Hello,

We sell scale trucks for hobby drivers and need a new radio-controlled rock crawler: a 1/10 four-wheel-drive chassis with its electronics fitted, but without body, battery or transmitter. We expect to sell 5,000 a year at a middle price.

Our bodies weigh about 300 g and need a 313 mm wheelbase. We will make their four posts to suit your chassis. Keep it under 520 mm long over the bumpers, 280 mm wide with the wheels straight, and 3.2 kg without the battery. At least half of that weight should rest on the front axle. With the body off it should still look like a truck.

Owners use three-cell 11.1 V hard-case packs, 139 by 47 mm and up to 400 g. They also change parts, so please keep to 540-size motors, a standard-size 25-tooth steering servo, 12 mm wheel hexes and 1.9 inch tyres.

On the rocks we want:
- at least 50 mm clear under the middle of each axle, and 55 mm under the belly when fully laden;
- all four wheels on the ground with one of them on a 60 mm stone;
- front wheels that steer at least 40 degrees each way;
- a 45 degree climb wherever the tyres grip, and about 1.5 m/s on the flat.

From the transmitter, the driver must be able to make the front wheels run at least 30% faster than the rear for tight turns, and to release the rear wheels or lock them so that the truck pivots. In normal driving the front should pull slightly ahead of the rear.

It will be driven in dust, grit and wet grass, and will tumble, but it won't be driven under water. Owners must be able to service it with ordinary hex keys.

Regards

## Design

**What the rocks ask for**

Fully laden, the truck is 2.85 kg of chassis, a 0.4 kg pack and a 0.3 kg body: 3.55 kg, or 35 N. A 45 degree slope asks for 24.6 N at the tyres. The harsher case is one wheel wedged in a crack with the motor stalled and the other axle disconnected, because then one shaft takes everything.

**Getting the axle off the ground**

A bevel housing that holds a useful ring gear reaches 16.4 mm below its centre. With the axle at wheel height, 50 mm of clearance would need a 133 mm tyre, which raises the whole truck and costs pulling force. I choose portal axles instead: a 20-tooth gear above a 28-tooth gear in each wheel end lifts the axle by 14.4 mm. On 118 mm tyres the clearance is 59 + 14.4 − 16.4 = 57 mm. The portals also reduce by 1.4 after the axle shafts, so the bevels carry less torque.

I keep both axles solid. Each shock has 21 mm of stroke, and the pair stand 109 mm apart, so an axle rolls 11 degrees before a stop. Both axles together allow 22 degrees, or about 78 mm across the 208 mm track.

**One motor, two selectors**

Two motors, one per axle, would give the speed difference electronically. They would take a second motor and a second controller, about 210 g together, which I judge dearer than two small servos and a few more gears. I use one 540 motor and a gearbox with two dog collars.

The motor drives the rear wheels at 57.6:1. The front runs at 53.9:1 through one loose wheel, 6.8% faster than the rear, or at 43.2:1 through another, 33% faster. Between the two, the front is free. The second collar drives the rear output, frees it, or locks it to teeth in the case.

Each collar moves 5 mm. Its dogs are 1.8 mm high, so at mid-stroke they stand 0.7 mm clear or more. A dog takes 36 degrees and its window 76, so only a third of shifts at rest go straight in. I therefore put a sprung saver on each shift servo, which winds up and pushes the dogs home once the wheel turns. It gives from 0.16 N m: 12 N on the overdrive's 13 mm arm and 9 N on the dig's 17 mm arm, against the 8 N that I allow for a collar.

For the climb, the wheels need 24.6 N × 0.059 m = 1.45 N m. At 53.9:1 and an assumed 72% efficiency, that is 0.037 N m at the motor, which is rated at 0.04. In the 33% state a climb can exceed the rating, so that state is for short use. At 18,000 rpm unloaded the truck runs at 1.9 m/s.

**The wedged wheel**

The stalled motor gives 0.16 N m. Times 10.27, 3.75 and 0.9, a front shaft sees 5.5 N m. Its 4 mm neck at the steering joint then has 16T/πd³ = 440 MPa of shear, so the axle shafts are hardened 42CrMo4. The joint is a ball and pin, which turns to about 51 degrees, just past the 49 degree steering stops.

The rear shaft sees 5.9 N m, which puts 990 N on the portal teeth. With one pair of teeth carrying it all, I estimate about 1,000 MPa at the root. That is why these gears are hobbed from case-hardening steel, while the gearbox gears can be sintered. Each 5 × 10 × 4 bearing beside them takes half of that, about 525 N with the teeth's separating force, which is more than its static rating. Larger ones would crowd the 14.4 mm between the shafts, so this stays open: before release a slipper clutch or a current limit must cut the stall torque. The model has no clutch, and its 60 A controller's overload cut-off has no stated limit below the motor's 25 A stall.

**Steering from the frame**

A servo on the axle would sit in harm's way, so I hang it upside down between the rails. A drag link runs to the right knuckle and a tie rod ahead of the axle joins the two. As the axle rises, a frame-mounted servo would steer the wheels. A panhard rod prevents most of that: it is 82 mm long against the drag link's 87, at nearly the same slope. Three links locate the rest of the front axle. The rear has four links, and its upper pair is triangulated, so it needs no panhard rod.

Turning both laden front wheels on the spot takes about 2 × 10 N × 32.5 mm = 0.65 N m. The servo's rated 1 N m gives 1.1 N m at the knuckle, through a 23 mm horn and a 26 mm arm.

**Frame and weight**

Two steel channels, 12.5 mm high and 1.52 mm thick, run from bumper to bumper. Standing laden, each carries about 12 N between shock towers 282 mm apart: 850 N mm, or 8 MPa. That leaves room for tumbles. At 5,000 a year they can be pressed. Around the two tight curves at the nose I cut the inner flange away so that it needn't be stretched there.

A pack laid lengthwise from the same place would reach almost to the rear axle and pull the weight back. I lay it across the frame, partly over the gearbox's tail, in a tray 47.8 mm wide inside, under two straps. Motor and steering servo sit forward, and the front portal covers are brass, about 55 g each.

**Making it**

Cross members, gear cases, axle housings and wheels are moulded in glass-filled nylon. Bumpers, fenders and trays are plain nylon, which takes knocks better. Moulding asks for draft, even walls and corings. Hollow spigots round the screws locate the gear cases: one fits closely, one sits in a slot, and the others stand clear, so that shrinkage can't bind them. The bevel gears and dog collars are metal injection moulded and hardened. Links are stainless bar with moulded rod ends.

Motor, servos, controller, receiver, bearings and pivot balls are bought. The controller, switch and receiver are taped to the right floor tray. The motor leads run forward from there under a cable tie, and the battery leads pass a ferrite ring to the plug.

**Putting it together**

The gearbox builds outward from its centre case and is screwed to the skid. The rails close onto the cross members. Each axle is built aside with its links and driveshaft, then hung, followed by shocks and portals. Steering links, shift servos, trays, trim, electronics and wheels come last. With the wheel, its hex and its drive pin off, four screws open a portal. The spur cover, which hides the motor's screws, has three, but the steering servo's mount stands only 1.5 mm ahead of it, so either the mount or the gearbox must come out first. The servo stands in the way too, so both must be rearranged to spare owners that at a motor change.

**Check against the brief**

- Wheelbase 313 mm: met.
- Length 466 mm of 520, width 248 mm of 280: met.
- Mass: 750 g frame, 470 transmission, 540 axles, 560 wheels, 300 links and shocks, 230 electronics, in all 2.85 kg of 3.2. Met as an estimate.
- Front weight: estimated at 57%; to be weighed.
- Pack, motor, servo, hexes and tyres: met. The body posts have sockets in the shock towers.
- Axle clearance 57 mm against 50, which leaves 7 mm for the tyres' squash: met.
- Belly: the skid is 70 mm up with the shocks at 73.5 mm in front and 78.5 at the rear. Laden, each spring carries about 6 N at 0.315 N/mm, which puts the shocks at about 71 mm and the skid at about 65, against 55. Met.
- 60 mm stone: met on shock travel; the freedom of links and driveshafts is to be tested.
- Steering 49 degrees each way at the stops, against 40: met if the servo turns at least 47 degrees each way, which its specification must state.
- Speed: 1.9 m/s unloaded; to be tested under load.
- Climb: the motor's continuous rating has only 7% in hand, before rolling resistance, though its stall torque is four times what the slope asks. To be tested; if the motor overheats, it needs a smaller pinion, which costs speed and needs new motor holes in the plate.
- Front 33% faster, or 6.8% in normal driving; rear free or locked: met.
- Truck looks: a mock radiator, a mock fuel cell and the working bell housing serve this.
- Dust and wet: bearings are shielded or sealed and shutters cover the fork slots, but the gearbox has no seals. To be tested. The electronics lie open, so splash-proof ones must be specified.
- Tumbles: to be tested.
- Hex keys: missed in part. The screws have hex sockets, but the lock nuts also need a spanner. Before release, either the buyer agrees to a spanner for 4, 5.5 and 7 mm nuts, or the nuts must give way to fastenings that hex keys undo. The model still has the lock nuts.
- Price: not costed.

I know the weak spots. Laden, the shocks have only about 4 mm of bump left, less in front; their threaded collars can raise the truck. When a wheel is wedged, the portal teeth are near their limit and the bearings beside them beyond theirs. The driveshafts' nylon splines see an estimated 90 MPa at stall, which they may not stand when moist. The torque limit must spare all three; if it can't spare the splines, they must become steel. There is no mechanical brake: the controller shorts the motor, so the truck can creep on a steep slope. Locking the rear wheels helps nose up; nose down they carry little, so the buyer must be asked whether creep there matters.

design.py (build123d, millimetres) builds the pieces and their assembly, and ends with product, the parts list, where each made piece names the folder of its shop programs. Its other words: bodies: what moves as one, the first standing still; joins: how the copies of a body hold; joints: a tree, each at 0 in the pose drawn; stops: copies that meet at the end of a range; loops: pins that close a linkage; couples: gears, screws, belts and cables; rolls: how it runs on the floor; springs: their two ends; cables: drawn only; order: each copy with the way it comes from, and how far; show: about six seconds of the product at work; along: threaded on before the wire is fixed; carries: the load of its use; yearly: how many are made in a year; spec: the ratings, loads, sizes and flows of such a product; drives: what moves each axis; tools: tool points with their payload. Part 1 of 4:

FILE: design.py
"""1/10 four-wheel-drive rock crawler chassis with portal axles, overdrive and dig. X forward, Y left, Z up."""

from collections import defaultdict
from functools import cache
from math import acos, atan, atan2, cos, degrees, hypot, pi, radians, sin, sqrt, tan

from build123d import *


# ---------------------------------------------------------------- sizes
YEARLY = 5000
DRAFT = 0.6
M2, M3 = 2, 3
PILOT = {M2: 1.6, M3: 2.5}  # cored for thread-forming screws
CLEAR = {M2: 2.3, M3: 3.2}
PITCH = {M2: 0.4, M3: 0.5, 4: 0.7}
SHAFT, FLAT = 5, 2  # drive shafts, and their flats from the axis: one in the transmission, two in the axles
D_HOLE, D_FLAT = SHAFT + 0.04, FLAT + 0.02  # in the gears
FIT = 0.02  # off a shaft that slides into a bearing or gear
JOURNAL = SHAFT - FIT
BEARING_D, BEARING_W, BEARING_LIP, RING_D = 10, 4, 8.4, 6.4  # MR105 ball bearing; shoulders for its outer and inner ring
SEAT_D, BRASS_SEAT_D, LEAD_IN = BEARING_D - 0.03, BEARING_D - 0.01, 0.3  # a light press in nylon or brass; the next part on the shaft keeps it in
SPOOL_D, SPOOL_BEARING_D = 10, 15  # 6700 ball bearing
NOSE_BEARING_D, NOSE_BEARING_W, NOSE_LIP = 16, 5, 13  # 625 ball bearing, and the shoulder for its outer ring
WHEEL_BEARING_D, WHEEL_BEARING_W, SHIM = 8, 2.5, 1  # MR85 ball bearing, and the 5 x 7 shim beside it
SPIGOT_H, SPIGOT_PLAY = 1.2, 0.04  # hollow dowels round the screws of every gear case
SPIGOT_FLOAT = 0.2  # each way, in a slotted or clear recess: it takes up the mouldings' shrinkage
GATE_GAP = 0.6  # room for a gate's vestige: between deck and rear box, and between rim and tyre
CORNER_R = 1  # where the walls of a filled-nylon case meet its floor

# Wheels
WHEELBASE, TYRE_D, TYRE_W = 313, 118, 41
AXLE_X, WHEEL_Z = WHEELBASE / 2, TYRE_D / 2
BEAD_R, BEAD_IN, BEAD_OUT, BEAD_SQUEEZE = 24.15, 9.3, 11.5, 0.4  # 1.9 inch bead seat
RIM_R, BARREL_R, RIM_W = 28.5, 22, 14
TREAD_PITCHES, SPOKES, RIM_DIMPLES, HUB_STUDS = 28, 8, 24, 6
WHEEL_SCREWS = [(19.3 * cos(radians(a)), 19.3 * sin(radians(a))) for a in range(0, 360, 90)]
HEX, HEX_H, HEX_SLOT = 12, 5, 2.1  # standard 12 mm wheel hex

# Portals, measured outward from the kingpin
FRONT_PINS, REAR_PINS = 190, 188
PORTAL_MODULE, PORTAL_TOP, PORTAL_LOW = 0.6, 20, 28
DROP = PORTAL_MODULE * (PORTAL_TOP + PORTAL_LOW) / 2
AXLE_Z = WHEEL_Z + DROP
CASE_BACK, GEAR_AT, CASE_FACE, COVER_FACE = 5.3, 10.3, 16.3, 21.3
INNER_BEARING = GEAR_AT - BEARING_W
PIN_AT, HEX_FACE, WHEEL_AT, WEB = 23.5, 26.5, 32.5, 3.6
KING_Y, REAR_PORTAL_Y = FRONT_PINS / 2 - PIN_AT, REAR_PINS / 2 - PIN_AT
PORTAL_SCREWS = [(s * x, z) for x, z in ((10, -3.6), (8.8, -22.6)) for s in (1, -1)]
PORTAL_DOWELS = [PORTAL_SCREWS[k] for k in (0, 3, 1, 2)]  # the diagonal pair that places a cover comes first
PORTAL_SPIGOT, COVER_FLANGE, COVER_SEAT = 4, 1.6, 3  # the flange closes the whole gear room; the screws' heads bear on the seat
WEIGHT_D, WEIGHT_FLANGE_D = 42, 47
YOKE_IN, YOKE_OUT, EAR_IN, EAR_OUT, BUSH_TOP, STEER_ARM = 7.2, 13.2, 13.4, 17.4, 19.2, 26
YOKE_W, YOKE_R = 12, 1.5  # the post that carries both yokes, and the fillets at their roots
YOKE_ROOT, YOKE_BACK, YOKE_FOOT = 6, 12, 21  # inward from the kingpin: their roots, the post's back, the foot of the rib behind it
ARM_WAIST, ARM_SHOULDER, ARM_WEB = (19, -2.6), 22, 18  # the steering arm: its waist, which clears the panhard rod's screw at full lock; where it narrows to its eye; the end of the web under it
STEER, STEER_LOCK = -28, 49
STOP_FACE = (3, 6.5)  # where the yoke meets the knuckle's back at full lock, from the back's middle

# Axle centres
BEVEL_MODULE, BEVEL_PINION, BEVEL_RING = 0.8, 8, 30
TUBE_R, BOWL_R, BOWL_W, SPOOL_SEAT, COVER_W = 6.5, 15.2, 10.6, 9, 17
SPOOL_END, SHAFT_STOP, SPOOL_FLATS = SPOOL_SEAT + BEARING_W, 5.5, 9
PINION_BEARINGS, NOSE_D, GUSSET_Y = (13, 21), 20.6, 30
NOSE_END = PINION_BEARINGS[1] + NOSE_BEARING_W
COVER_SCREWS = [(s * 13.4, t * 12.2) for s in (1, -1) for t in (1, -1)]

# Ball-and-pin joints
CUP_D, CUP_BORE, CUP_FLARE, CUP_RIM, CUP_LENGTH, CUP_SCREW = 13, 9.2, 11.6, -2, 13, 8.6
CUP_DRILL, CUP_POINT, CUP_FLOOR, CUP_STOP = 8, 5.4, 3, 5.5  # its floor is a drill's cone; a shaft in its bore ends at the stop
JOINT_BALL, BALL_FLAT, JOINT_NECK, NECK_FILLET, BARREL_D = 9, -3.5, 4, 0.8, 4.5
PIN_D, PIN_LENGTH, PIN_HOLE, JOINT_SLOT = 2, 11.8, 2.05, 2.1  # needle rollers, in the joints and in the wheel hexes
JOINT_SWING = STEER_LOCK + 3  # the steering stops meet before the pin reaches the floor of its slot
SNAP_ROOT, SNAP_WIRE, SNAP_GROOVE, SNAP_GAP = 12, 0.8, 0.9, 1  # a wire ring round the cup keeps the pin in
STUB_SEAT, STUB_PIN, STUB_END, SLEEVE_PIN, SPLINE_LENGTH = 8, 12, 15.5, 1.5, 17
SPLINE_D, SPLINE_W, SPLINE_R, SPLINE_PLAY = 7.2, 2.8, 1.5, 0.1  # the driveshafts' cross, the fillets at its roots, and the sleeve's room all round it
SHOULDER_D, SHOULDER_AT = 5.8, 7.5  # on a front shaft: it keeps the tube's bearing in
PINION_JOINT = NOSE_END + CUP_LENGTH

# Transmission: shaft centres as (y, z), stations along X
MODULE = 25.4 / 32
PINION, SPUR, TOP, IDLER, BOTTOM, FRONT_GEAR = 15, 52, 18, 26, 40, 24
REAR_PINION, REAR_WHEEL = 21, 46  # the front runs 6.8% faster than the rear through the bottom wheel,
HIGH_PINION, HIGH_WHEEL = 30, 37  # and 33% faster through this pair
REDUCTION, EFFICIENCY = SPUR / PINION * IDLER / TOP * REAR_WHEEL / REAR_PINION, 0.9  # from the motor to the rear output
SHIFT = 0.25  # profile shift that puts all three idler meshes on one centre distance
GEAR_W, HUB, LONG_HUB, END_FLOAT, BACKLASH = 6, 0.5, 1.4, 0.15, 0.08
TOP_AT, BOTTOM_AT, ROD_AT = (0, 121.2), (0, 95.5), (21.4, 101.6)
MOTOR_Y, FRONT_Y = -11.5, 15.2
TO_MOTOR, TO_IDLER, TO_FRONT = (MODULE * n / 2 for n in (PINION + SPUR, TOP + IDLER, TOP + FRONT_GEAR))
TO_BOTTOM = MODULE * ((IDLER + BOTTOM) / 2 + SHIFT)
MOTOR_AT = (MOTOR_Y, TOP_AT[1] - sqrt(TO_MOTOR**2 - MOTOR_Y**2))
FRONT_AT = (FRONT_Y, BOTTOM_AT[1] - sqrt(TO_FRONT**2 - FRONT_Y**2))
RISE = TOP_AT[1] - BOTTOM_AT[1]
IDLER_ANGLE = acos((TO_IDLER**2 + RISE**2 - TO_BOTTOM**2) / (2 * TO_IDLER * RISE))
IDLER_AT = (-TO_IDLER * sin(IDLER_ANGLE), TOP_AT[1] - TO_IDLER * cos(IDLER_ANGLE))
PLATE_X, PLATE_T, SPUR_X, COVER_X = 101, 3.04, 106.5, 122.5
CASE_X, TRAIN_X, WEB_X, LOW_X, HIGH_X, DIG_X = 41, 29, 26.5, 21, 5, 0
REAR_X, LOCK_X, DIG_FLOOR, OUTPUT_BEARINGS = -5, -15, -24.5, (-22.5, -27.5)
FRONT_JOINT_X, REAR_JOINT_X = CASE_X + 10 + CUP_LENGTH, OUTPUT_BEARINGS[1] - CUP_LENGTH
OUTPUT_ANGLE = 90
DRUM_D = 19.8  # the bottom wheel reaches back through the web to its dogs
DOG_SHAFT, DOG_FLAT, COLLAR_D, COLLAR_W, GROOVE_D, GROOVE_W, DOG_H, STROKE = 7, 2.8, 15, 5, 11, 2.2, 1.8, 5
OVERDRIVE_X, DIG_COLLAR_X = LOW_X - COLLAR_W / 2, REAR_X - COLLAR_W / 2
DOG_ANGLE, DOG_GAP, DOG_LEAD, DOG_IN, WINDOW_IN = 36, 76, 0.4, 5.8, 5.5  # a dog and the gap that takes it, in degrees; its lead-in; inner radii
FORK_END, FORK_BOSS, FORK_Z, FORK_TAP = 28.5, 1, 105.3, 5.8  # the boss holds the link off the shutter
FORK_T, FORK_BACK, FORK_LUG = 2, -10, -7  # its blade; the end of its guide and its link, from the blade's middle
STEM_W, STEM_H, NOTCH_H = 6, 5.2, 6.2  # the fork's stem leaves the case through a notch,
SHUTTER_L, SHUTTER_H, SHUTTER_T = 20, 9.4, 1  # which its shutter covers in every gear
CASE_SIDE = FORK_END - SHUTTER_T - 0.1
CASE_WALL, DIG_EAR, CASE_BOSS, CASE_SPIGOT = 2, 2.2, 6.8, 4.4
CASE_SCREWS = [(-18.8, 80.1), (-13, 131.4), (15.7, 117.3)]
BELL_R, BELL_SPIGOT, BELL_SCREWS = 24.2, 9.6, [(9.7, 124.5), (-8.7, 125.5)]
SPUR_SCREWS = [(17, 141.5), (-17, 141.5), (22.5, 107.2)]
PLATE_DOWELS, DOWEL_D = [(12, 131), (-12, 131)], 3.1
BELL_EAR, BELL_SEAM = (97, 30), 70.7
LID_X, LID_Z = (14.5, 41), 135
LID_SCREWS = [(x, y) for x in (LID_X[0] + 2.5, LID_X[1] - 2.5) for y in (5, -5)]
CASE_FEET = [(30.5, 25), (30.5, -15.5), (4, 15.5), (4, -15.5)]
PINION_W, PINION_HUB, PINION_SCREW = 5.5, 9.8, 8.3
MOTOR_D, MOTOR_L, MOTOR_SHAFT, MOTOR_FLAT, MOTOR_PILOT, MOTOR_HOLES = 35.8, 50, 3.175, 1.3, 13, 25  # 540 can
MOTOR_RPM, MOTOR_TORQUES = 18000, (0.04, 0.16)  # unloaded; N m, rated and stalled

# Frame
RAIL_Y, RAIL_T, RAIL_H, RAIL_W, RAIL_BEND = 39, 1.52, 12.5, 6, 1
RAIL_IN, FLANGE_Y = RAIL_Y - RAIL_T, RAIL_Y - RAIL_W - 0.2
NOSE_Z, FRONT_Z, BELLY_Z, REAR_Z, TAIL_Z = 102, 118.3, 91.5, 123.3, 108.8
NOSE_CURVE, RAIL_CURVE = 10, 28  # round the nose's tight curves the inner flange is cut away
RAIL_LINE = [(212, NOSE_Z), (196, NOSE_Z, NOSE_CURVE), (186, FRONT_Z, NOSE_CURVE),
             *[(*at, RAIL_CURVE) for at in ((122.5, FRONT_Z), (73.5, BELLY_Z), (-42, BELLY_Z), (-98.5, REAR_Z), (-165, REAR_Z), (-181.5, TAIL_Z))], (-209, TAIL_Z)]
BUMPER_X, MOUNT_X, BRACE_X, TOWER_X, SKID_X = 207.5, 200.3, (159, 171), (127, 152), (-20, 10, 35)
FENDER_TABS = [(95, 103.2), (103, 107.6)]
DECK_X, BOX_X, TAIL_X = -111, -191.5, -199
SKID_Z, SKID_T, HEAD_SUNK = 70, 2.5, 0.5
CLINCH_D = 4.2  # the hole for an M3 self-clinching nut
SERVO_DECK, DECK_Z, DECK_SCREWS = 123, 125.5, [(-84.6, 0)] + [(x, y) for x in (-95, -104) for y in (26.2, -26.2)]
FLOOR_Z, FLOOR_T, FLOOR_HOLES, FLOOR_LUGS = 98, 2.5, [(32, 63.7), (6.3, 63.7)], (57.8, -6.4, -56.5)
SLIDER_FRONT, SLIDER_REAR, SLIDER_X, SLIDER_Z = (72, 80.5), (-62, 85.5), (45, -34), 97
TRAY_X, TRAY_Y, TRAY_Z, TRAY_TOP, STRAP_Y, STRAP_W = (-60, -8.3), 79, 110.5, 122, 41.5, 20  # takes a standard 139 x 47 hard-case pack
PACK_KG = 0.4  # the heaviest three-cell pack of that size
TRAY_SCREWS = [(-30.5, 53.6), (-50.7, 53.6), (-15.4, 55.5), (-15.4, 68)]
BOX_ENDS, BOX_Y, BOX_TOP, BOX_SCREWS = (-214.4, -158.6), 31, 131, [(x, y) for x in (-164, -209) for y in (25.5, -25.5)]
FENDER_Y, CAP_Y, CAP_X, CAP_Z = 44, 59, (144, 161), 162
RADIATOR_X, RADIATOR_Z, RADIATOR_SCREWS = 191, (125, 163), [(183, 139.5), (183, 151)]
TOWER_T, POST, SHOCK_EAR = 2.4, (134.7, 36), 9.8  # its plate, its body post socket; the outside of its second ear, from the shock
POST_TOP = 26  # the socket ends under the ears, so that the mould's halves can lean between them
TONGUE_Y = RAIL_IN - 4.1  # the bumpers' tongues lie between this and the rails

# Links and shocks
BALL_D, BALL_W, EYE_R, EYE_T, ROD_END, STUD = 5.8, 7, 4.5, 4.2, 19, 9.5
LUG_T = 5.8  # a pivot screw's grip in nylon
SKID_WALL, PIVOT_Z, FRONT_PIVOT_X, REAR_PIVOT_X, UPPER_REAR_X = 30.1, 76, 52, -30, -36
PIVOT_Y = SKID_WALL - BALL_W / 2
LOWER_EYE, UPPER_EYE, BRIDGE_EYE = (-11.5, 35, -7.4), (-12.3, 28.9, 16.6), (-3.5, 6, 21.4)  # from the axle's middle, X away from the skid
UPPER_FRONT = (70, UPPER_EYE[1], 91.7)  # the front upper link's ball, bolted through the left rail
PANHARD_EYE, PANHARD_TOP = (6, -52, 19.6), (AXLE_X + 6, 29, 102.5)
PANHARD_POST_Y, HAUNCH = 25.25, 3  # the post's inner face, beside the servo; the haunches and buttresses at its root
SHOCK_EYE, SHOCK_TOP = (-12.5, 54.5, 2.6), (141, 50.4, 31)  # the top's height is above the rail's middle
SHOCK_SHORT, SHOCK_LONG, SHOCK_BORE, SHOCK_ROD, SEAL_D = 67, 88, 8, 3, 6.4
BODY_TOP, CAP_RIM, BORE_END, SEAL_AT, BODY_END, COLLAR_SEAT = 8.4, 13.5, 41, 42.5, 47, 26.5  # down from the upper eye
BARREL_THREAD, END_THREAD, FINE_PITCH, CAP_TAP, BARREL_ENDS = 11, 10, 0.75, 3.7, (21, 41.4)
CAP_SEAL, SEAL_GAP = 1.2, 0.8  # width and depth of the room for an O-ring of 1 mm cord
SEAL_LEAD, CAP_LEAD = 18, 0.7  # the angle of the O-rings' lead-ins, and the length of the one in the cap's mouth
CAP_GROOVE = (CAP_RIM - CAP_LEAD - CAP_SEAL, CAP_RIM - CAP_LEAD)
LAND_D, CAP_SEAT_D, CAP_SEAT_T = 10.5, 12, 0.6  # the land that keeps the cap's seal past the lead-in; the rim that the cap tightens on
SHORT_END, SHOCK_STUD, SPRING_SEAT, PISTON_AT = 15, 6.5, 15.5, SHOCK_LONG - BORE_END  # up from the lower eye
PISTON_T = 2
SPRING_D, SPRING_WIRE, SPRING_COILS, SPRING_FREE = 15, 0.9, 6.5, 48

# Servos: standard 40 x 20 case, holes 48 x 10, 25-tooth spline
SERVO_HOLES, SERVO_EAR, HORN_FACE = [(x, y) for x in (14, -34) for y in (5, -5)], 9.5, 4.7
SAVER_D, SAVER_HUB, SAVER_H = 14, 8, 3.7  # the shift servos' sprung horns
SERVO_SUNK = 1  # the steering servo's seat in its mount, so that the horn swings clear under the rail
STEER_SERVO, STEER_HORN = (161, 15, SERVO_DECK - SERVO_SUNK - SERVO_EAR), 23
OVERDRIVE_SERVO, OVERDRIVE_HORN = (54, FORK_END + BALL_W + HORN_FACE, FLOOR_Z + 10), 13  # laid on its side
DIG_SERVO, DIG_HORN = (-71, 10, 104.3), 17  # low-profile, level with the deck

X, Y, Z = Vector(1, 0, 0), Vector(0, 1, 0), Vector(0, 0, 1)
AXES = {"x": (Plane.YZ, X), "y": (Plane.XZ, Y), "z": (Plane.XY, Z)}
CUT, KEEP = Mode.SUBTRACT, Mode.INTERSECT


# ---------------------------------------------------------------- sketches and features
def polar(r, angle, at=(0, 0)):
    return at[0] + r * cos(radians(angle)), at[1] + r * sin(radians(angle))


def rounded(corners, closed=True):
    """Lines through corners (u, v) or (u, v, radius), and the arcs that round them."""
    points, stops, edges = [Vector(c[0], c[1]) for c in corners], [], []
    for i, corner in enumerate(corners):
        p = points[i]
        if len(corner) < 3 or not corner[2]:
            stops.append((p, None, p))
            continue
        a, b = (points[i - 1] - p).normalized(), (points[(i + 1) % len(points)] - p).normalized()
        half = acos(a.dot(b)) / 2
        run = corner[2] / tan(half)
        stops.append((p + a * run, p + (a + b).normalized() * (corner[2] / sin(half) - corner[2]), p + b * run))
    for i, (start, middle, end) in enumerate(stops):
        if middle is not None:
            edges.append(Edge.make_three_point_arc(start, middle, end))
        following = stops[(i + 1) % len(stops)][0]
        if (closed or i + 1 < len(stops)) and (following - end).length > 1e-6:
            edges.append(Edge.make_line(end, following))
    return Wire(edges)


def outline(*corners):
    return Face(rounded(corners))


def symmetric(*corners):
    """An outline from its half at positive u."""
    return outline(*corners, *[(-c[0], *c[1:]) for c in corners[::-1] if c[0]])


def plate(u0, u1, v0, v1, r=0):
    return outline((u0, v0, r), (u1, v0, r), (u1, v1, r), (u0, v1, r))


def disc(d, at=(0, 0)):
    return Face(Wire.make_circle(d / 2, Plane((*at, 0))))


def band(*circles):
    """What a band encloses that runs anticlockwise round circles (u, v, radius)."""
    ways = [degrees(atan2(b[1] - a[1], b[0] - a[0]) - acos((a[2] - b[2]) / hypot(b[0] - a[0], b[1] - a[1]))) for a, b in zip(circles, circles[1:] + circles[:1])]
    edges = []
    for i, c in enumerate(circles):
        following, sweep = circles[(i + 1) % len(circles)], (ways[i] - ways[i - 1]) % 360
        if c[2]:
            edges.append(Edge.make_three_point_arc(*(polar(c[2], ways[i - 1] + sweep * k / 2, c) for k in range(3))))
        edges.append(Edge.make_line(polar(c[2], ways[i], c), polar(following[2], ways[i], following)))
    return Face(Wire(edges))


def d_hole(d=SHAFT, flat=FLAT):
    """A round hole with its flat toward +u."""
    half = sqrt(d * d / 4 - flat * flat)
    return Face(Wire([Edge.make_three_point_arc((flat, half), (-d / 2, 0), (flat, -half)), Edge.make_line((flat, -half), (flat, half))]))


def double_d(d=SHAFT, flat=FLAT):
    """A round hole with a flat toward +u and one toward -u."""
    return disc(d).intersect(plate(-flat, flat, -d, d)).face()


def sector(r0, r1, angle, width):
    a, b = angle - width / 2, angle + width / 2
    arcs = [Edge.make_three_point_arc(polar(r, a), polar(r, angle), polar(r, b)) for r in (r0, r1)]
    return Face(Wire(arcs + [Edge.make_line(polar(r0, e), polar(r1, e)) for e in (a, b)]))


def prism(axis, start, end, face, draft=0):
    """A sketch in (y, z), (x, z) or (x, y), drawn along the third axis; draft narrows it toward the end."""
    plane, way = AXES[axis]
    solid = Solid.extrude((plane * face).moved(Location(way * start)), way * (end - start))
    if draft:
        walls = [f for f in solid.faces() if abs(f.normal_at().dot(way)) < 0.5]
        solid = solid.draft(walls, Plane(way * start, z_dir=way * (end - start)), draft)
    return solid


def pad(axis, start, end, face, draft=0, mode=Mode.ADD):
    add(prism(axis, start, end, face, draft), mode=mode)


def pocket(axis, start, end, face, draft=0):
    pad(axis, start, end, face, draft, CUT)


def hollow(axis, start, end, face, draft, r=CORNER_R):
    """A pocket whose walls meet its floor in a fillet."""
    room = prism(axis, start, end, face, draft)
    floor = room.faces().sort_by(Axis((0, 0, 0), AXES[axis][1] * (end - start)))[-1]
    add(room.fillet(r, floor.edges()), mode=CUT)


def blade(axis, start, end, face, true_at, pull, mode=Mode.ADD):
    """A lug that stands across the mould's pull: its cheeks close in along the pull and have their size at true_at."""
    solid = prism(axis, start, end, face)
    cheeks = [f for f in solid.faces() if abs(f.normal_at().dot(AXES[axis][1])) > 0.999]
    add(solid.draft(cheeks, Plane(true_at, z_dir=pull), DRAFT), mode=mode)


def pin(at, way, d, length, draft=0):
    plane = Plane(at, z_dir=way)
    return Solid.make_cone(d / 2, d / 2 - length * tan(radians(draft)), length, plane) if draft else Solid.make_cylinder(d / 2, length, plane)


def boss(at, way, d, length, draft=0):
    add(pin(at, way, d, length, draft))


def hole(at, way, d, depth, draft=0):
    add(pin(at, way, d, depth, draft), mode=CUT)


def deep_pilot(at, way, size, depth):
    """A screw's cored hole with draft; it has the pilot's size where the screw bites."""
    hole(at, way, PILOT[size] + 0.1, depth, DRAFT)


def countersunk(at, way, depth):
    """For an M3 countersunk screw."""
    add(Solid.make_cone(3.4, CLEAR[M3] / 2, 1.8, Plane(at, z_dir=way)), mode=CUT)
    hole(at, way, CLEAR[M3], depth)


def turned(*profile, at=Plane.XY, mode=Mode.ADD):
    """Revolves corners (radius, height) about the plane's normal."""
    add(at * Solid.revolve(Plane.XZ * outline(*profile), 360, Axis.Z), mode=mode)


def bearing_bore(at, way, d=SEAT_D, depth=BEARING_W):
    """A seat with its lead-in; for an MR105, unless other sizes are given."""
    r = d / 2
    turned((0, 0), (r + LEAD_IN, 0), (r, LEAD_IN), (r, depth), (0, depth), at=Plane(at, z_dir=way), mode=CUT)


def spigot(at, way, d):
    """It stands in the next moulding's recess, places it and takes the shear off the screws."""
    turned((0, 0), (d / 2, 0), (d / 2, SPIGOT_H - LEAD_IN), (d / 2 - LEAD_IN, SPIGOT_H), (0, SPIGOT_H), at=Plane(at, z_dir=way))


def recess(at, way, d):
    hole(at, way, d + SPIGOT_PLAY, SPIGOT_H + 0.2)


def recesses(places, way, d):
    """For a set of spigots: the first is close and places the piece, the second is a slot along their line and clocks it, the others are clear."""
    first, second, *others = (Vector(at) for at in places)
    recess(first, way, d)
    slot = band(*[(s * SPIGOT_FLOAT, 0, (d + SPIGOT_PLAY) / 2) for s in (1, -1)])
    add(Plane(second, x_dir=second - first, z_dir=way) * prism("z", 0, SPIGOT_H + 0.2, slot), mode=CUT)
    for at in others:
        hole(at, way, d + 2 * SPIGOT_FLOAT, SPIGOT_H + 0.2)


def blind_thread(at, way, d, depth, pitch):
    """A tapped hole, and under it the end of its drilled hole."""
    r = round(d - pitch, 1) / 2
    turned((0, 0), (d / 2, 0), (d / 2, depth), (r, depth), (r, depth + 1.6 * pitch), (0, depth + 1.6 * pitch + 0.6 * r), at=Plane(at, z_dir=way), mode=CUT)


def around(count, solids, mode=Mode.ADD, start=0):
    add([s.rotate(Axis.Z, start + 360 * k / count) for k in range(count) for s in solids], mode=mode)


def flat(start, end, at=FLAT):
    pocket("z", start, end, plate(at, at + 5, -5, 5))


def two_flats(start, end):
    for s in (1, -1):
        pocket("z", start, end, plate(s * (FLAT - FIT), s * SHAFT, -5, 5))


def shaft_profile(*steps, chamfer=0.3):
    """Corners (radius, height) of a shaft from steps (diameter, from, to), with chamfered ends."""
    side = [(d / 2, z) for d, *ends in steps for z in ends]
    (r0, z0), (r1, z1) = side[0], side[-1]
    return [(0, z0), (r0 - chamfer, z0), (r0, z0 + chamfer), *side[1:-1], (r1, z1 - chamfer), (r1 - chamfer, z1), (0, z1)]


def half_tooth(module, teeth, r, shift, pressure=20):
    """Half the angle that an involute tooth takes at radius r."""
    alpha, involute = radians(pressure), lambda a: tan(a) - a
    base = module * teeth / 2 * cos(alpha)
    return degrees((pi / 2 + 2 * shift * tan(alpha) - BACKLASH / module) / teeth + involute(alpha) - involute(acos(base / max(r, base))))


def gear_outline(module, teeth, shift=0):
    """Involute teeth, the first on +u."""
    pitch = module * teeth / 2
    root, tip = pitch + module * (shift - 1.25), pitch + module * (shift + 1)
    foot = max(root + 0.1, pitch * cos(radians(20)))
    flank = [(r, half_tooth(module, teeth, r, shift)) for r in (foot, (foot + tip) / 2, tip)]
    heel, edges = flank[0][1] + degrees(0.04 / root), []
    for k in range(teeth):
        a = 360 * k / teeth
        rise, fall = [polar(r, a - h) for r, h in flank], [polar(r, a + h) for r, h in flank[::-1]]
        edges += [Edge.make_line(polar(root, a - heel), rise[0]), Edge.make_three_point_arc(*rise), Edge.make_line(rise[2], fall[0])]
        edges += [Edge.make_three_point_arc(*fall), Edge.make_line(fall[2], polar(root, a + heel))]
        edges.append(Edge.make_line(polar(root, a + heel), polar(root, a + 360 / teeth - heel)))
    return Face(Wire(edges))


def bevel_tooth(teeth, mate, addendum, shift, face=3.8, past=0):
    """One straight bevel tooth on +X; the pitch cone's apex is the origin and it opens toward +Z."""
    cone, m = atan(teeth / mate), BEVEL_MODULE
    length, virtual = m * hypot(teeth, mate) / 2, teeth / cos(cone)
    pitch, outward = m * virtual / 2, Vector(cos(cone), 0, -sin(cone))
    side = []
    for height in (m * (addendum - 2.4), m * (addendum - 1.3), m * (addendum - 0.6), m * addendum):
        half = half_tooth(m, virtual, pitch + height, shift, 25) + (1.5 if not side and teeth < mate else 0)
        side.append(polar(pitch + height, half))
    heel = [Vector(sin(cone), 0, cos(cone)) * length + outward * (u - pitch) + Y * v for u, v in side + [(u, -v) for u, v in side[::-1]]]
    return Solid.make_loft([Wire.make_polygon([p * k for p in heel]) for k in (1 + past / length, 1 - face / length)], ruled=True)


# ---------------------------------------------------------------- wheels (Z outward, from the tyre's middle)
SHOULDER_LUG = [(-4.6, 24), (4.6, 24), (4.6, 16), (2.4, 12.2), (-1.4, 12.8), (-4.2, 10.8), (-6.8, 12.4), (-4.6, 16)]
SIPE = [(-0.5, 24), (-0.5, 16.2), (-2.2, 14.4), (-1.4, 13.8), (0.5, 15.8), (0.5, 24)]
CENTRE_LUG = [(-6.2, 3.2), (0.6, -0.6), (2.8, 1.8), (2.4, 4), (5.6, 7.4), (1.4, 10.2), (-2.6, 8.4), (-2.8, 6)]
TYRE_SIDE = [(BEAD_R, BEAD_IN), (BEAD_R, BEAD_OUT), (RIM_R + GATE_GAP, BEAD_OUT), (RIM_R + GATE_GAP, 15), (33, 18, 8), (42, 20, 25), (54.6, 17.8, 8), (56.6, 0)]
SIDE_RINGS = [(33.4, 18.6), (35.4, 19.2), (47.6, 19.7)]  # radius, and crest from the middle
TYRE_ROOM = [(27.6, BEAD_IN), (30.6, 10.6), (31.4, 14), (35, 16.6), (42, 17.8), (48.6, 16.4), (52.9, 11), (54.6, 0)]
TREAD_SKIN = [(49.5, 15), (49.5, TYRE_W / 2 - 0.6), (57.4, TYRE_W / 2 - 1, 6.5), (WHEEL_Z, 6), (WHEEL_Z, 0)]


def both_sides(half):
    return half + [(c[0], -c[1], *c[2:]) for c in half[-2::-1]]


def tyre_lugs():
    """One pitch of the tread: a shoulder lug with its sipe and a centre lug on each side."""
    with BuildPart() as side:
        pad("x", 48, 60, outline(*SHOULDER_LUG))
        pad("x", WHEEL_Z + 0.1, 55, outline(*CENTRE_LUG), -12)
        turned(*TREAD_SKIN[:-1], (WHEEL_Z, -6), (55, -6), (54, 13), mode=KEEP)
        pocket("x", 56.4, 60, outline(*SIPE))
    return [*side.solids(), *(s.rotate(Axis.X, 180).rotate(Axis.Z, 180 / TREAD_PITCHES) for s in side.solids())]


@cache
def make_tyre():
    with BuildPart() as part:
        turned(*both_sides(TYRE_SIDE))
        turned((20, BEAD_IN), *both_sides(TYRE_ROOM), (20, -BEAD_IN), mode=CUT)
        for r, crest in SIDE_RINGS:
            for s in (1, -1):
                turned((r - 0.45, s * (crest - 1.6)), (r + 0.45, s * (crest - 1.6)), (r + 0.4, s * crest), (r - 0.4, s * crest))
        around(TREAD_PITCHES, tyre_lugs())
    return part.part


@cache
def make_foam():
    with BuildPart() as part:
        turned((27.6, 0), *both_sides([(28, 8), (35.4, 16.3), (42, 17.5), (48.4, 16.1), (52.6, 10.9), (54.3, 0)]))
    return part.part


@cache
def make_clamp_ring():
    half = BEAD_IN + BEAD_SQUEEZE
    with BuildPart() as part:
        turned((BEAD_R + 0.1, 0), (BEAD_R + 0.25, half), (27.2, half), (27.4, 0), (27.2, -half), (BEAD_R + 0.25, -half))
    return part.part


@cache
def make_wheel_face():
    seat = HEX_FACE - WHEEL_AT
    with BuildPart() as part:
        turned((BEAD_R - 0.2, 0), (BEAD_R, BEAD_OUT), (RIM_R, BEAD_OUT), (RIM_R, RIM_W, 0.8), (BARREL_R + 0.2, RIM_W, 0.5), (BARREL_R - 0.2, 6.6), (20.6, 6), (10, 3.6),
               (9.4, 5.4, 0.6), (6, 5.4), (5.8, seat + WEB), (2.05, seat + WEB), (2.05, seat), (2.05, seat - 4.4), (8.6, seat - 4.4), (9, 1.2), (BARREL_R - 0.6, 3.6), (BARREL_R - 0.4, 0))
        around(len(WHEEL_SCREWS), [prism("z", 0, 4.5, band((WHEEL_SCREWS[0][0], 0, 2.3), (22.4, -2.4, 0), (22.4, 2.4, 0)))])
        for at in WHEEL_SCREWS:
            hole((*at, 0), Z, PILOT[M2], 4.6)
        pocket("z", seat - 4.4, seat, outline(*[polar((HEX + 0.1) / sqrt(3), a) for a in range(0, 360, 60)]))
        around(SPOKES, [prism("z", 0.5, 8, band((14.8, 0, 3.3), (18.9, -2.8, 1.4), (18.9, 2.8, 1.4)))], CUT, 180 / SPOKES)
        around(RIM_DIMPLES, [pin((25.4, 0, RIM_W), -Z, 1.7, 0.8)], CUT)
        around(HUB_STUDS, [pin((7.6, 0, 5.4), Z, 2, 1.4)])
    return part.part


@cache
def make_wheel_back():
    with BuildPart() as part:
        turned((BEAD_R - 0.2, 0), (BEAD_R, -BEAD_OUT), (RIM_R, -BEAD_OUT), (RIM_R, -RIM_W, 0.8), (BARREL_R + 0.2, -RIM_W), (BARREL_R - 0.2, 0))
        around(len(WHEEL_SCREWS), [prism("z", 0, -2, band((WHEEL_SCREWS[0][0], 0, 2.6), (22.6, -3.4, 0), (22.6, 3.4, 0)))])
        for at in WHEEL_SCREWS:
            hole((*at, 0), -Z, CLEAR[M2], 2)
    return part.part


HEX_BOSS = CASE_FACE + BEARING_W


@cache
def make_hex_hub():
    with BuildPart() as part:
        pad("z", HEX_FACE - HEX_H, HEX_FACE, outline(*[polar(HEX / sqrt(3), a) for a in range(0, 360, 60)]))
        boss((0, 0, HEX_BOSS), Z, RING_D, 2)
        hole((0, 0, HEX_BOSS), Z, SHAFT + 0.1, 10)
        pocket("z", HEX_BOSS, PIN_AT + 1, plate(-8, 8, -HEX_SLOT / 2, HEX_SLOT / 2))
    return part.part


# ---------------------------------------------------------------- portals (Y outward from the kingpin; shafts and gears along Z)
STUB_END_AT = HEX_FACE + WEB + 5.6
STUB_COLLAR = CASE_FACE - HUB  # between the gear and the outer bearing; it keeps the axle in
STUB_STEPS = [(JOURNAL, INNER_BEARING + 0.2, STUB_COLLAR), (RING_D, STUB_COLLAR, CASE_FACE), (JOURNAL, CASE_FACE, HEX_FACE - 0.6), (3, HEX_FACE - 0.6, HEX_FACE + 0.9), (4, HEX_FACE + 0.9, STUB_END_AT)]
STUB_AXLE = shaft_profile(*STUB_STEPS, chamfer=0.45)


@cache
def make_stub_axle():
    with BuildPart() as part:
        turned(*STUB_AXLE)
        two_flats(INNER_BEARING, STUB_COLLAR)
        hole((3, 0, PIN_AT), -X, PIN_HOLE, 6)
    return part.part


def gear_hub(root, face):
    """It bears on a bearing's inner ring, or on the next gear."""
    r = RING_D / 2 + 0.2
    turned((0, face), (r, face), (r + 0.05 + abs(face - root) / 10, root), (0, root))


@cache
def make_gear(module, teeth, shift=0, hubs=2, hub=HUB, bore=d_hole):
    with BuildPart() as part:
        pad("z", HUB, GEAR_W - hub, gear_outline(module, teeth, shift))
        for root, face in ((GEAR_W - hub, GEAR_W - END_FLOAT), (HUB, 0))[:hubs]:
            gear_hub(root, face)
        pocket("z", 0, GEAR_W, bore(D_HOLE, D_FLAT))
    return part.part


def make_portal_pinion():
    return make_gear(PORTAL_MODULE, PORTAL_TOP, bore=double_d)


def make_portal_gear():
    return make_gear(PORTAL_MODULE, PORTAL_LOW, hubs=1, bore=double_d)


def portal_outline():
    (x0, z0), _, (x1, z1), _ = PORTAL_SCREWS
    return band((0, 0, 9.4), (-x0, z0, 3.1), (-x1, z1, 3.1), (0, -DROP, 11.8), (x1, z1, 3.1), (x0, z0, 3.1))


def portal_case():
    pad("y", GEAR_AT - 2, CASE_FACE, portal_outline(), DRAFT)
    pad("y", GEAR_AT - 2, CASE_BACK, band((0, 0, 7), (0, -DROP, 7)))
    for x, z in PORTAL_SCREWS:
        spigot((x, CASE_FACE, z), Y, PORTAL_SPIGOT)


def portal_rooms():
    for z, teeth in ((0, PORTAL_TOP), (-DROP, PORTAL_LOW)):
        hole((0, GEAR_AT, z), Y, PORTAL_MODULE * (teeth + 2) + 1.2, GEAR_W)
        bearing_bore((0, GEAR_AT, z), -Y)
    hole((0, CASE_BACK, 0), Y, BEARING_LIP, 2)
    hole((0, INNER_BEARING - 0.2, -DROP), Y, BEARING_LIP, 1)
    for x, z in PORTAL_SCREWS:
        hole((x, CASE_FACE + SPIGOT_H, z), -Y, PILOT[M2], 7.4)


@cache
def make_left_knuckle():
    with BuildPart() as part:
        portal_case()
        blade("z", EAR_IN, EAR_OUT, outline((-7, 8.3), (-4.4, -4.4, 3.6), (4.4, -4.4), (*ARM_WAIST, 6), (STEER_ARM - 3, -3.8, 6), (STEER_ARM + 3.8, -3.8, 3.7), (STEER_ARM + 3.8, 3.8, 3.7), (ARM_SHOULDER, 8.3, 12)), (0, 0, 0), -Y)
        blade("z", -EAR_OUT, -EAR_IN, outline((-5.5, CASE_BACK), (-4.4, -4.4, 3.6), (4.4, -4.4, 3.6), (5.5, CASE_BACK)), (0, 0, 0), -Y)
        pad("y", 8.3, CASE_BACK, outline((-7, 0), (7, 0), (ARM_WEB, EAR_IN + 0.5), (-7, EAR_IN + 0.5)))
        portal_rooms()
        for s in (1, -1):
            hole((0, 0, s * (EAR_IN - 0.5)), Z * s, 4.3, 6)
        hole((STEER_ARM, 0, EAR_IN - 1), Z, CLEAR[M3], 7)
    return part.part


@cache
def make_right_knuckle():
    return mirror(make_left_knuckle(), Plane.XZ)


SOCKET_AT, SOCKET_SCREW, SOCKET_H, SOCKET_WALL = CASE_BACK - 7.8, 1.2, 9.5, 2


@cache
def make_rear_portal_case():
    top = SOCKET_H + SOCKET_WALL
    with BuildPart() as part:
        portal_case()
        pad("y", GEAR_AT - 2, CASE_BACK, plate(-8.3, 8.3, -top - 0.15, top + 0.15, 3), DRAFT)
        pad("y", CASE_BACK, SOCKET_AT, plate(-8.2, 8.2, -top - 0.05, top + 0.05, 3), DRAFT)
        pocket("y", CASE_BACK, SOCKET_AT, plate(-6.05, 6.05, -SOCKET_H - 0.05, SOCKET_H + 0.05))
        portal_rooms()
        for s in (1, -1):
            hole((0, SOCKET_SCREW, s * SOCKET_H), Z * s, CLEAR[M3], 4)
    return part.part


def portal_cover_rooms(seat_d):
    for z in (0, -DROP):
        bearing_bore((0, CASE_FACE, z), Y, seat_d)
    hole((0, CASE_FACE, 0), Y, BEARING_LIP, BEARING_W + 0.1)
    hole((0, CASE_FACE, -DROP), Y, BEARING_LIP, 6)
    for x, z in PORTAL_SCREWS:
        hole((x, CASE_FACE, z), Y, CLEAR[M2], 6)
        hole((x, CASE_FACE + COVER_SEAT, z), Y, 4.2, 3)
    recesses([(x, CASE_FACE, z) for x, z in PORTAL_DOWELS], Y, PORTAL_SPIGOT)


@cache
def make_portal_cover():
    with BuildPart() as part:
        pad("y", CASE_FACE, CASE_FACE + COVER_SEAT, portal_outline())
        pad("y", CASE_FACE, COVER_FACE, disc(2 * BARREL_R - 1, (0, -DROP)), mode=KEEP)
        pad("y", CASE_FACE, CASE_FACE + COVER_FLANGE, portal_outline())
        pad("y", CASE_FACE, COVER_FACE, band((0, 0, 6.8), (0, -DROP, 6.8)), 2)
        portal_cover_rooms(SEAT_D)
    return part.part


@cache
def make_portal_weight():
    with BuildPart() as part:
        boss((0, CASE_FACE, -DROP), Y, WEIGHT_D, COVER_FACE - CASE_FACE)
        boss((0, CASE_FACE, -DROP), Y, WEIGHT_FLANGE_D, COVER_FLANGE)
        portal_cover_rooms(BRASS_SEAT_D)
    return part.part


KINGPIN_BUSH = [(1.55, YOKE_OUT), (2.05, YOKE_OUT), (2.05, EAR_OUT + 0.1), (3.2, EAR_OUT + 0.1), (3.2, BUSH_TOP), (1.55, BUSH_TOP)]


@cache
def make_kingpin_bush():
    with BuildPart() as part:
        turned(*KINGPIN_BUSH)
    return part.part


# ---------------------------------------------------------------- ball-and-pin joints (the joint's centre is the origin)
CUP_MOUTH = [(0, CUP_POINT), (CUP_DRILL / 2, CUP_FLOOR), (CUP_BORE / 2, CUP_FLOOR), (CUP_BORE / 2, -1.05), (CUP_FLARE / 2, CUP_RIM), (CUP_D / 2, CUP_RIM)]
PORTAL_CUP = CUP_MOUTH + shaft_profile((CUP_D, 0, CASE_BACK - 0.2), (RING_D, CASE_BACK - 0.2, INNER_BEARING), (JOURNAL, INNER_BEARING, HEX_BOSS - 0.1))[3:]
DRIVE_CUP = CUP_MOUTH + [(CUP_D / 2, CUP_LENGTH - 0.8), (RING_D / 2 + 0.2, CUP_LENGTH - 0.8), (RING_D / 2 + 0.2, CUP_LENGTH), (0, CUP_LENGTH)]
NECK = [polar(JOINT_BALL / 2 - 0.02, 56), (JOINT_NECK / 2, 4.2, NECK_FILLET), (JOINT_NECK / 2, 6.3)]
SHOULDER = [(SHOULDER_D / 2, SHOULDER_AT - 0.4), (SHOULDER_D / 2, SHOULDER_AT)]
SLOT_RIDGE = JOINT_SLOT / 2 / cos(radians(JOINT_SWING))
SLOT_FLOOR = [(y, SLOT_RIDGE + abs(y) * tan(radians(JOINT_SWING))) for y in (5, 0, -5)]
JOINT_BARREL = shaft_profile((BARREL_D - 0.12, -3.8, 3.8))  # with room for what hardening moves


def pin_seat():
    """A cup's holes for the joint pin, and the groove over them for the snap ring."""
    hole((0, CUP_D, 0), -Y, PIN_HOLE, 2 * CUP_D)
    turned(*[(d / 2, s * SNAP_GROOVE / 2) for d, s in ((SNAP_ROOT, -1), (CUP_D, -1), (CUP_D, 1), (SNAP_ROOT, 1))], mode=CUT)


def screw_pin_hole(z):
    """Across a shaft's flat, for the screw pin that holds a drive cup on it."""
    hole((SHAFT, 0, z), -X, PIN_HOLE, 2 * SHAFT)


@cache
def make_portal_cup():
    with BuildPart() as part:
        turned(*PORTAL_CUP)
        two_flats(GEAR_AT, HEX_BOSS)
        pin_seat()
    return part.part


@cache
def make_drive_cup():
    with BuildPart() as part:
        turned(*DRIVE_CUP)
        hole((0, 0, 0), Z, SHAFT, CUP_LENGTH)
        pin_seat()
        hole((0, 0, CUP_SCREW), X, M3, CUP_D)
        hole((0, 0, CUP_SCREW), -X, PIN_HOLE, CUP_D)
    return part.part


@cache
def make_joint_barrel():
    with BuildPart() as part:
        turned(*JOINT_BARREL)
        hole((0, 3, 0), -Y, JOINT_SLOT, 6)
    return part.part


def ball_shaft(end, *shoulder):
    """A ball on a filleted neck, cross-bored for the barrel and slotted for the pin to swing past the steering lock."""
    Sphere(JOINT_BALL / 2, rotation=(0, 0, 90))
    turned((0, 3), (NECK[0][0], 3), *NECK, *shoulder, (JOURNAL / 2, SHOULDER_AT), *shaft_profile((JOURNAL, SHOULDER_AT, end))[3:], at=Plane.XY.rotated((0, 0, 90)))
    pocket("z", -5, BALL_FLAT, plate(-5, 5, -5, 5))
    hole((-5, 0, 0), X, BARREL_D, 10)
    pocket("x", -JOINT_SLOT / 2, JOINT_SLOT / 2, outline((5, -5), *SLOT_FLOOR, (-5, -5)))


def front_shaft_length(side):
    return KING_Y - side * FRONT_Y - SHAFT_STOP - 0.1


@cache
def make_front_shaft(side):
    with BuildPart() as part:
        ball_shaft(front_shaft_length(side), *SHOULDER)
        two_flats(front_shaft_length(side) - SPOOL_FLATS, front_shaft_length(side))
    return part.part


def make_left_front_shaft():
    return make_front_shaft(1)


def make_right_front_shaft():
    return make_front_shaft(-1)


@cache
def make_ball_stub():
    with BuildPart() as part:
        ball_shaft(STUB_END)
        flat(STUB_SEAT, STUB_END, FLAT - FIT)
        hole((0, 3, STUB_PIN), -Y, SLEEVE_PIN, 6)
    return part.part


def spline(play=0):
    a, w = SPLINE_D / 2 + play, SPLINE_W / 2 + play
    return outline(*[(u * cos(t) - v * sin(t), u * sin(t) + v * cos(t), r) for t in (0, pi / 2, pi, 1.5 * pi) for u, v, r in ((a, -w, 0), (a, w, 0), (w, w, SPLINE_R - play))])


def sleeve_hub():
    pocket("z", STUB_SEAT, STUB_END, d_hole())
    hole((0, 6, STUB_PIN), -Y, SLEEVE_PIN, 12)


@cache
def make_spline_shaft():
    with BuildPart() as part:
        turned((0, STUB_SEAT), (4.6, STUB_SEAT), (5, STUB_PIN - 2), (5, STUB_END + 2), (0, STUB_END + 2))
        pad("z", STUB_END + 2, STUB_END + 2 + SPLINE_LENGTH, spline(), 0.5)
        sleeve_hub()
    return part.part


def driveshaft_ends(end):
    """The joint at the transmission and the joint at the axle; end is 1 at the front and -1 at the rear."""
    near = Vector(FRONT_JOINT_X, *FRONT_AT) if end > 0 else Vector(REAR_JOINT_X, *BOTTOM_AT)
    return near, Vector(end * (AXLE_X - PINION_JOINT), near.Y, AXLE_Z)


@cache
def make_sleeve(end):
    near, far = driveshaft_ends(end)
    mouth = round((far - near).length - STUB_END - 7)
    with BuildPart() as part:
        turned((0, STUB_SEAT), (4.6, STUB_SEAT), (4.95, STUB_PIN - 2), (4.95 + (mouth - STUB_PIN + 2) * tan(radians(0.9)), mouth), (0, mouth))
        pocket("z", mouth, max(mouth - SPLINE_LENGTH, STUB_END + 1.5), spline(SPLINE_PLAY), 0.5)
        if end < 0:
            hole((0, 0, STUB_END), Z, 4, mouth - STUB_END - SPLINE_LENGTH - 1.5, 1)
        sleeve_hub()
    return part.part


def make_front_sleeve():
    return make_sleeve(1)


def make_rear_sleeve():
    return make_sleeve(-1)


# ---------------------------------------------------------------- axles (origin in the middle, X away from the skid)
REAR_SHAFT_LENGTH = REAR_PORTAL_Y + HEX_BOSS - SHAFT_STOP - 0.2
REAR_SHAFT_FLATS = [(0, SPOOL_FLATS), (REAR_SHAFT_LENGTH - (HEX_BOSS - 0.1 - GEAR_AT), REAR_SHAFT_LENGTH)]
PINION_FLAT, PINION_END = PINION_JOINT - CUP_LENGTH + 0.5, PINION_JOINT - CUP_STOP


@cache
def make_rear_shaft():
    with BuildPart() as part:
        turned(*shaft_profile((JOURNAL, 0, REAR_SHAFT_LENGTH)))
        for ends in REAR_SHAFT_FLATS:
            two_flats(*ends)
    return part.part


@cache
def make_bevel_pinion():  # moulded and sintered, not cut
    with BuildPart() as part:
        turned((0, 8), (1.6, 8), (2.6, 12.3), (RING_D / 2, 12.35), (RING_D / 2, PINION_BEARINGS[0]), (JOURNAL / 2, PINION_BEARINGS[0]), *shaft_profile((JOURNAL, 0, PINION_END))[3:])
        around(BEVEL_PINION, [bevel_tooth(BEVEL_PINION, BEVEL_RING, 1.3, 0.35, past=0.5)])
        flat(PINION_FLAT, PINION_END, FLAT - FIT)
        screw_pin_hole(PINION_JOINT - CUP_SCREW)
    return part.part

@cache
def make_ring_gear():  # one piece with its spool
    r = (SPOOL_D - FIT) / 2
    with BuildPart() as part:
        turned((1.5, -SPOOL_END), (r - 0.3, -SPOOL_END), (r, 0.3 - SPOOL_END), (r, -SPOOL_SEAT), (5.6, -SPOOL_SEAT), (5.75, 3.1), (8, 3.1), (11.7, 4.45), (11.2, 6.2), (5.8, 6.2),
               (5.7, SPOOL_SEAT), (r, SPOOL_SEAT), (r, SPOOL_END - 0.3), (r - 0.3, SPOOL_END), (1.5, SPOOL_END))
        around(BEVEL_RING, [bevel_tooth(BEVEL_RING, BEVEL_PINION, 0.6, -0.35)], start=180 / BEVEL_RING)
        for s in (1, -1):
            pocket("z", s * SHAFT_STOP, s * SPOOL_END, double_d(SHAFT + 0.06, FLAT + 0.03))
    return part.part


def bowl(y, side):
    """Half of the axle's centre and its flange: side -1 is the housing's, 1 the cover's."""
    with BuildPart() as part:
        half = [(BOWL_R - 0.3, BOWL_W, 1.5), (10, BOWL_W + 1), (9.6, SPOOL_END + 2, 1), (TUBE_R, SPOOL_END + 2.4), (TUBE_R, COVER_W), (0, COVER_W)]
        turned(*[(c[0], -c[1], *c[2:]) for c in half[::-1]], (BOWL_R, 0), *half, at=Plane((0, y, 0), x_dir=Z, z_dir=Y))
        pad("x", 0, side * 20, plate(y - 20, y + 20, -20, 20), mode=KEEP)
        pad("x", 0, side * 2.5, plate(y - COVER_W, y + COVER_W, -16.4, 16.4, 4.5))
    return part.part


def bowl_room(y):
    half = [(13, SPOOL_SEAT - 0.6, 1), (SPOOL_BEARING_D / 2, SPOOL_SEAT), (SPOOL_BEARING_D / 2, SPOOL_END), (6.6, SPOOL_END), (6.6, SPOOL_END + 0.3), (2.9, SPOOL_END + 0.4), (2.9, COVER_W + 0.1), (0, COVER_W + 0.1)]
    turned(*[(c[0], -c[1], *c[2:]) for c in half[::-1]], *half, at=Plane((0, y, 0), x_dir=Z, z_dir=Y), mode=CUT)


def housing(y, tube_end):
    """Tubes, truss, centre, pinion nose and the lugs for lower links and shocks."""
    add(Solid.make_cylinder(TUBE_R, 2 * tube_end, Plane((0, -tube_end, 0), x_dir=Z, z_dir=Y)))
    pocket("x", 0, 8, plate(y - COVER_W - 0.1, y + COVER_W + 0.1, -8, 8))
    add(bowl(y, -1))
    pad("x", 0, -2.5, plate(y - COVER_W - 2, y + COVER_W + 2, -16.4, 16.4, 4.5))  # the flange runs on into the truss
    boss((-6, y, 0), -X, NOSE_D, NOSE_END - 6, 1)
    for u, v in COVER_SCREWS:
        pad("x", 0, -7.5, band((y + u, v, 2.4), (y + 0.6 * u, 0.75 * v, 2.4)))
    for s in (1, -1):
        root = y + s * (COVER_W + 0.1)
        gusset = outline((-4, y), (-4, y + s * GUSSET_Y), (0.5 - TUBE_R, y + s * GUSSET_Y), (1 - NOSE_END, y + s * (NOSE_D / 2 - 1)))  # from the nose to the tube
        blade("z", -1.5, 1.5, gusset, (0, 0, 0), -X)
        pad("x", -1.2, 1.2, outline((root, 4), (s * 58, 4), (s * 58, 7.4), (root, 14.5)))
        for k in range(1, 5):
            at = root + (s * 58 - root) * k / 5.5
            pad("x", -3.2, 3.2, plate(at - 0.8, at + 0.8, 4, 14.3 - 7.1 * k / 5.5))
        x, at, z = LOWER_EYE
        for a, b in ((at - BALL_W / 2 - LUG_T, at - BALL_W / 2), (at + BALL_W / 2, at + BALL_W / 2 + 3)):
            blade("y", s * a, s * b, band((0, z - 4.2, 0), (0, 2, 0), (x, z, 4)), (x, 0, 0), -X)
        x, at, z = SHOCK_EYE
        blade("y", s * (at - BALL_W / 2 - LUG_T), s * (at - BALL_W / 2), band((0, -3, 0), (0, z + 4.2, 0), (x, z, 4)), (x, 0, 0), -X)


def housing_holes(y, bore_from):
    bowl_room(y)
    hole((-6, y, 0), -X, NOSE_BEARING_D - 0.03, PINION_BEARINGS[0] + NOSE_BEARING_W - 6)
    hole((-6, y, 0), -X, NOSE_LIP, NOSE_END)
    bearing_bore((-NOSE_END, y, 0), X, NOSE_BEARING_D - 0.03, NOSE_BEARING_W)
    for u, v in COVER_SCREWS:
        hole((0, y + u, v), -X, PILOT[M2], 6.6)
    for s in (1, -1):
        length = bore_from - s * y - COVER_W
        hole((0, s * bore_from, 0), -Y * s, 5.8 + length * 2 * tan(radians(0.5)), length, 0.5)
        x, at, z = LOWER_EYE
        hole((x, s * at, z), Y * s, CLEAR[M3], 8)
        hole((x, s * at, z), -Y * s, PILOT[M3], 10.4)
        hole((x + 4.2, s * (at + 8), z + 0.5), -Y * s, 2.2, 17.6)  # cores out the lug
        x, at, z = SHOCK_EYE
        hole((x, s * at, z), -Y * s, PILOT[M3], 11)


TUBE_BEARING = SHOULDER_AT + 0.1  # from the kingpin, inward


def yoke_outline(side, upper):
    """The upper yoke's flanks are the steering stops: at full lock the knuckle's back lies on one of them."""
    back = polar(CASE_BACK, 90 - STEER_LOCK)
    flank = [polar(t, -STEER_LOCK, back) for t in STOP_FACE] * upper + [(YOKE_W / 2, -YOKE_ROOT)]
    corners = [(-side * x, side * (KING_Y + y), 0) for x, y in flank] + [(side * x, side * (KING_Y + y), 0) for x, y in flank[::-1]]
    return band((0, side * KING_Y, 4.4), *corners)


def yoke_section(side, *half):
    """An outline in (y, z) from the corners of its upper half, which are given inward from the kingpin."""
    return outline(*[(side * (KING_Y - y), t * z, *r) for t in (1, -1) for y, z, *r in half[::t]])


@cache
def make_front_housing():
    with BuildPart() as part:
        housing(FRONT_Y, KING_Y - 10)
        for s in (1, -1):
            add(Solid.make_cylinder(7.4, 6, Plane((0, s * (KING_Y - TUBE_BEARING), 0), x_dir=Z, z_dir=-Y * s)))
            pad("x", -YOKE_W / 2, YOKE_W / 2, yoke_section(s, (YOKE_BACK, YOKE_OUT), (YOKE_ROOT, YOKE_OUT), (YOKE_ROOT, YOKE_IN), (TUBE_BEARING, YOKE_IN, YOKE_R)))
            pad("x", -1.2, 1.2, yoke_section(s, (YOKE_FOOT, TUBE_R - 1), (YOKE_BACK, YOKE_OUT)))
            for t in (1, -1):
                pad("z", t * YOKE_IN, t * YOKE_OUT, yoke_outline(s, t > 0))
                hole((0, s * KING_Y, t * YOKE_OUT), -Z * t, PILOT[M3], YOKE_OUT - YOKE_IN)
                hole((0, s * (KING_Y - (YOKE_ROOT + YOKE_BACK) / 2), t * YOKE_OUT), -Z * t, 2.5, 3, 1)  # cores out the root
        x, y, z = UPPER_EYE
        blade("y", y + BALL_W / 2, y + BALL_W / 2 + LUG_T, band((-5, 2, 0), (0, 2, 0), (0, z - 2, 0), (x, z, 4)), (x, 0, 0), -X)
        hole((x, y, z), Y, PILOT[M3], 11)
        x, y, z = PANHARD_EYE
        pad("x", x - BALL_W / 2 - LUG_T, x - BALL_W / 2, band((y - 6, 4, 0), (y + 6, 4, 0), (y, z, 4)))
        hole((x, y, z), -X, PILOT[M3], 11)
        housing_holes(FRONT_Y, KING_Y - TUBE_BEARING - BEARING_W)
        for s in (1, -1):
            bearing_bore((0, s * (KING_Y - TUBE_BEARING), 0), -Y * s)
    return part.part


@cache
def make_rear_housing():
    end = REAR_PORTAL_Y + CASE_BACK
    with BuildPart() as part:
        housing(0, REAR_PORTAL_Y + SOCKET_AT)
        for s in (1, -1):
            pad("y", s * (REAR_PORTAL_Y + SOCKET_AT), s * end, symmetric((4.6, -SOCKET_H), (6, 1.4 - SOCKET_H), (6, SOCKET_H - 1.4), (4.6, SOCKET_H)))
            for t in (1, -1):
                hole((0, s * (REAR_PORTAL_Y + SOCKET_SCREW), t * SOCKET_H), -Z * t, PILOT[M3], 7.2)
        x, y, z = BRIDGE_EYE
        pad("y", BALL_W / 2 - y, y - BALL_W / 2, outline((0, 12), (0, z + 3.6, 2), (x - 3.8, z + 3.6, 3), (x - 3.8, 10)))
        hole((x, -y, z), Y, CLEAR[M3], 2 * y)
        housing_holes(0, end)
    return part.part


@cache
def make_axle_cover():
    with BuildPart() as part:
        add(bowl(0, 1))
        bowl_room(0)
        for u, v in COVER_SCREWS:
            hole((0, u, v), X, CLEAR[M2], 3)
            hole((2.5, u, v), X, 4.4, 8, 1)
    return part.part


# ---------------------------------------------------------------- links and shocks
def ball_socket():
    """The ball snaps past a lip on either side."""
    r = BALL_D / 2 + 0.03
    add(Solid.make_sphere(r), mode=CUT)
    for s in (1, -1):
        turned((0, 0), (sqrt(r * r - 0.8), 0), (sqrt(r * r - 0.8), s * sqrt(0.8)), (3.6, s * (EYE_T / 2 + 0.01)), (0, s * (EYE_T / 2 + 0.01)), mode=CUT)


def eye():
    turned((0, -EYE_T / 2), (EYE_R - 0.6, -EYE_T / 2), (EYE_R, 0), (EYE_R - 0.6, EYE_T / 2), (0, EYE_T / 2))


@cache
def make_rod_end(length=ROD_END, thread=4, stud=STUD):
    with BuildPart() as part:
        eye()
        turned((0, 3), (2, 3), (2, 4.8), (3, 7.6), (3.2, length), (0, length), at=Plane((0, 0, 0), x_dir=Y, z_dir=X))
        ball_socket()
        blind_thread((length, 0, 0), -X, thread, stud + 1.5 * PITCH[thread], PITCH[thread])
    return part.part


def make_shock_end():
    return make_rod_end(SHORT_END, SHOCK_ROD, SHOCK_STUD)


def link_profile(centres, d):
    bare = centres - 2 * ROD_END
    return shaft_profile((4, -STUD, -1.5), (3, -1.5, 0), (d, 0, bare), (3, bare, bare + 1.5), (4, bare + 1.5, bare + STUD), chamfer=0.45)


@cache
def make_link(name):
    with BuildPart() as part:
        turned(*link_profile(*LINKS[name]))
    return part.part


BARREL_NOSE = [(BARREL_THREAD / 2, BARREL_ENDS[1] - (BARREL_THREAD - END_THREAD) / 2 / tan(radians(SEAL_LEAD))), (END_THREAD / 2, BARREL_ENDS[1])]
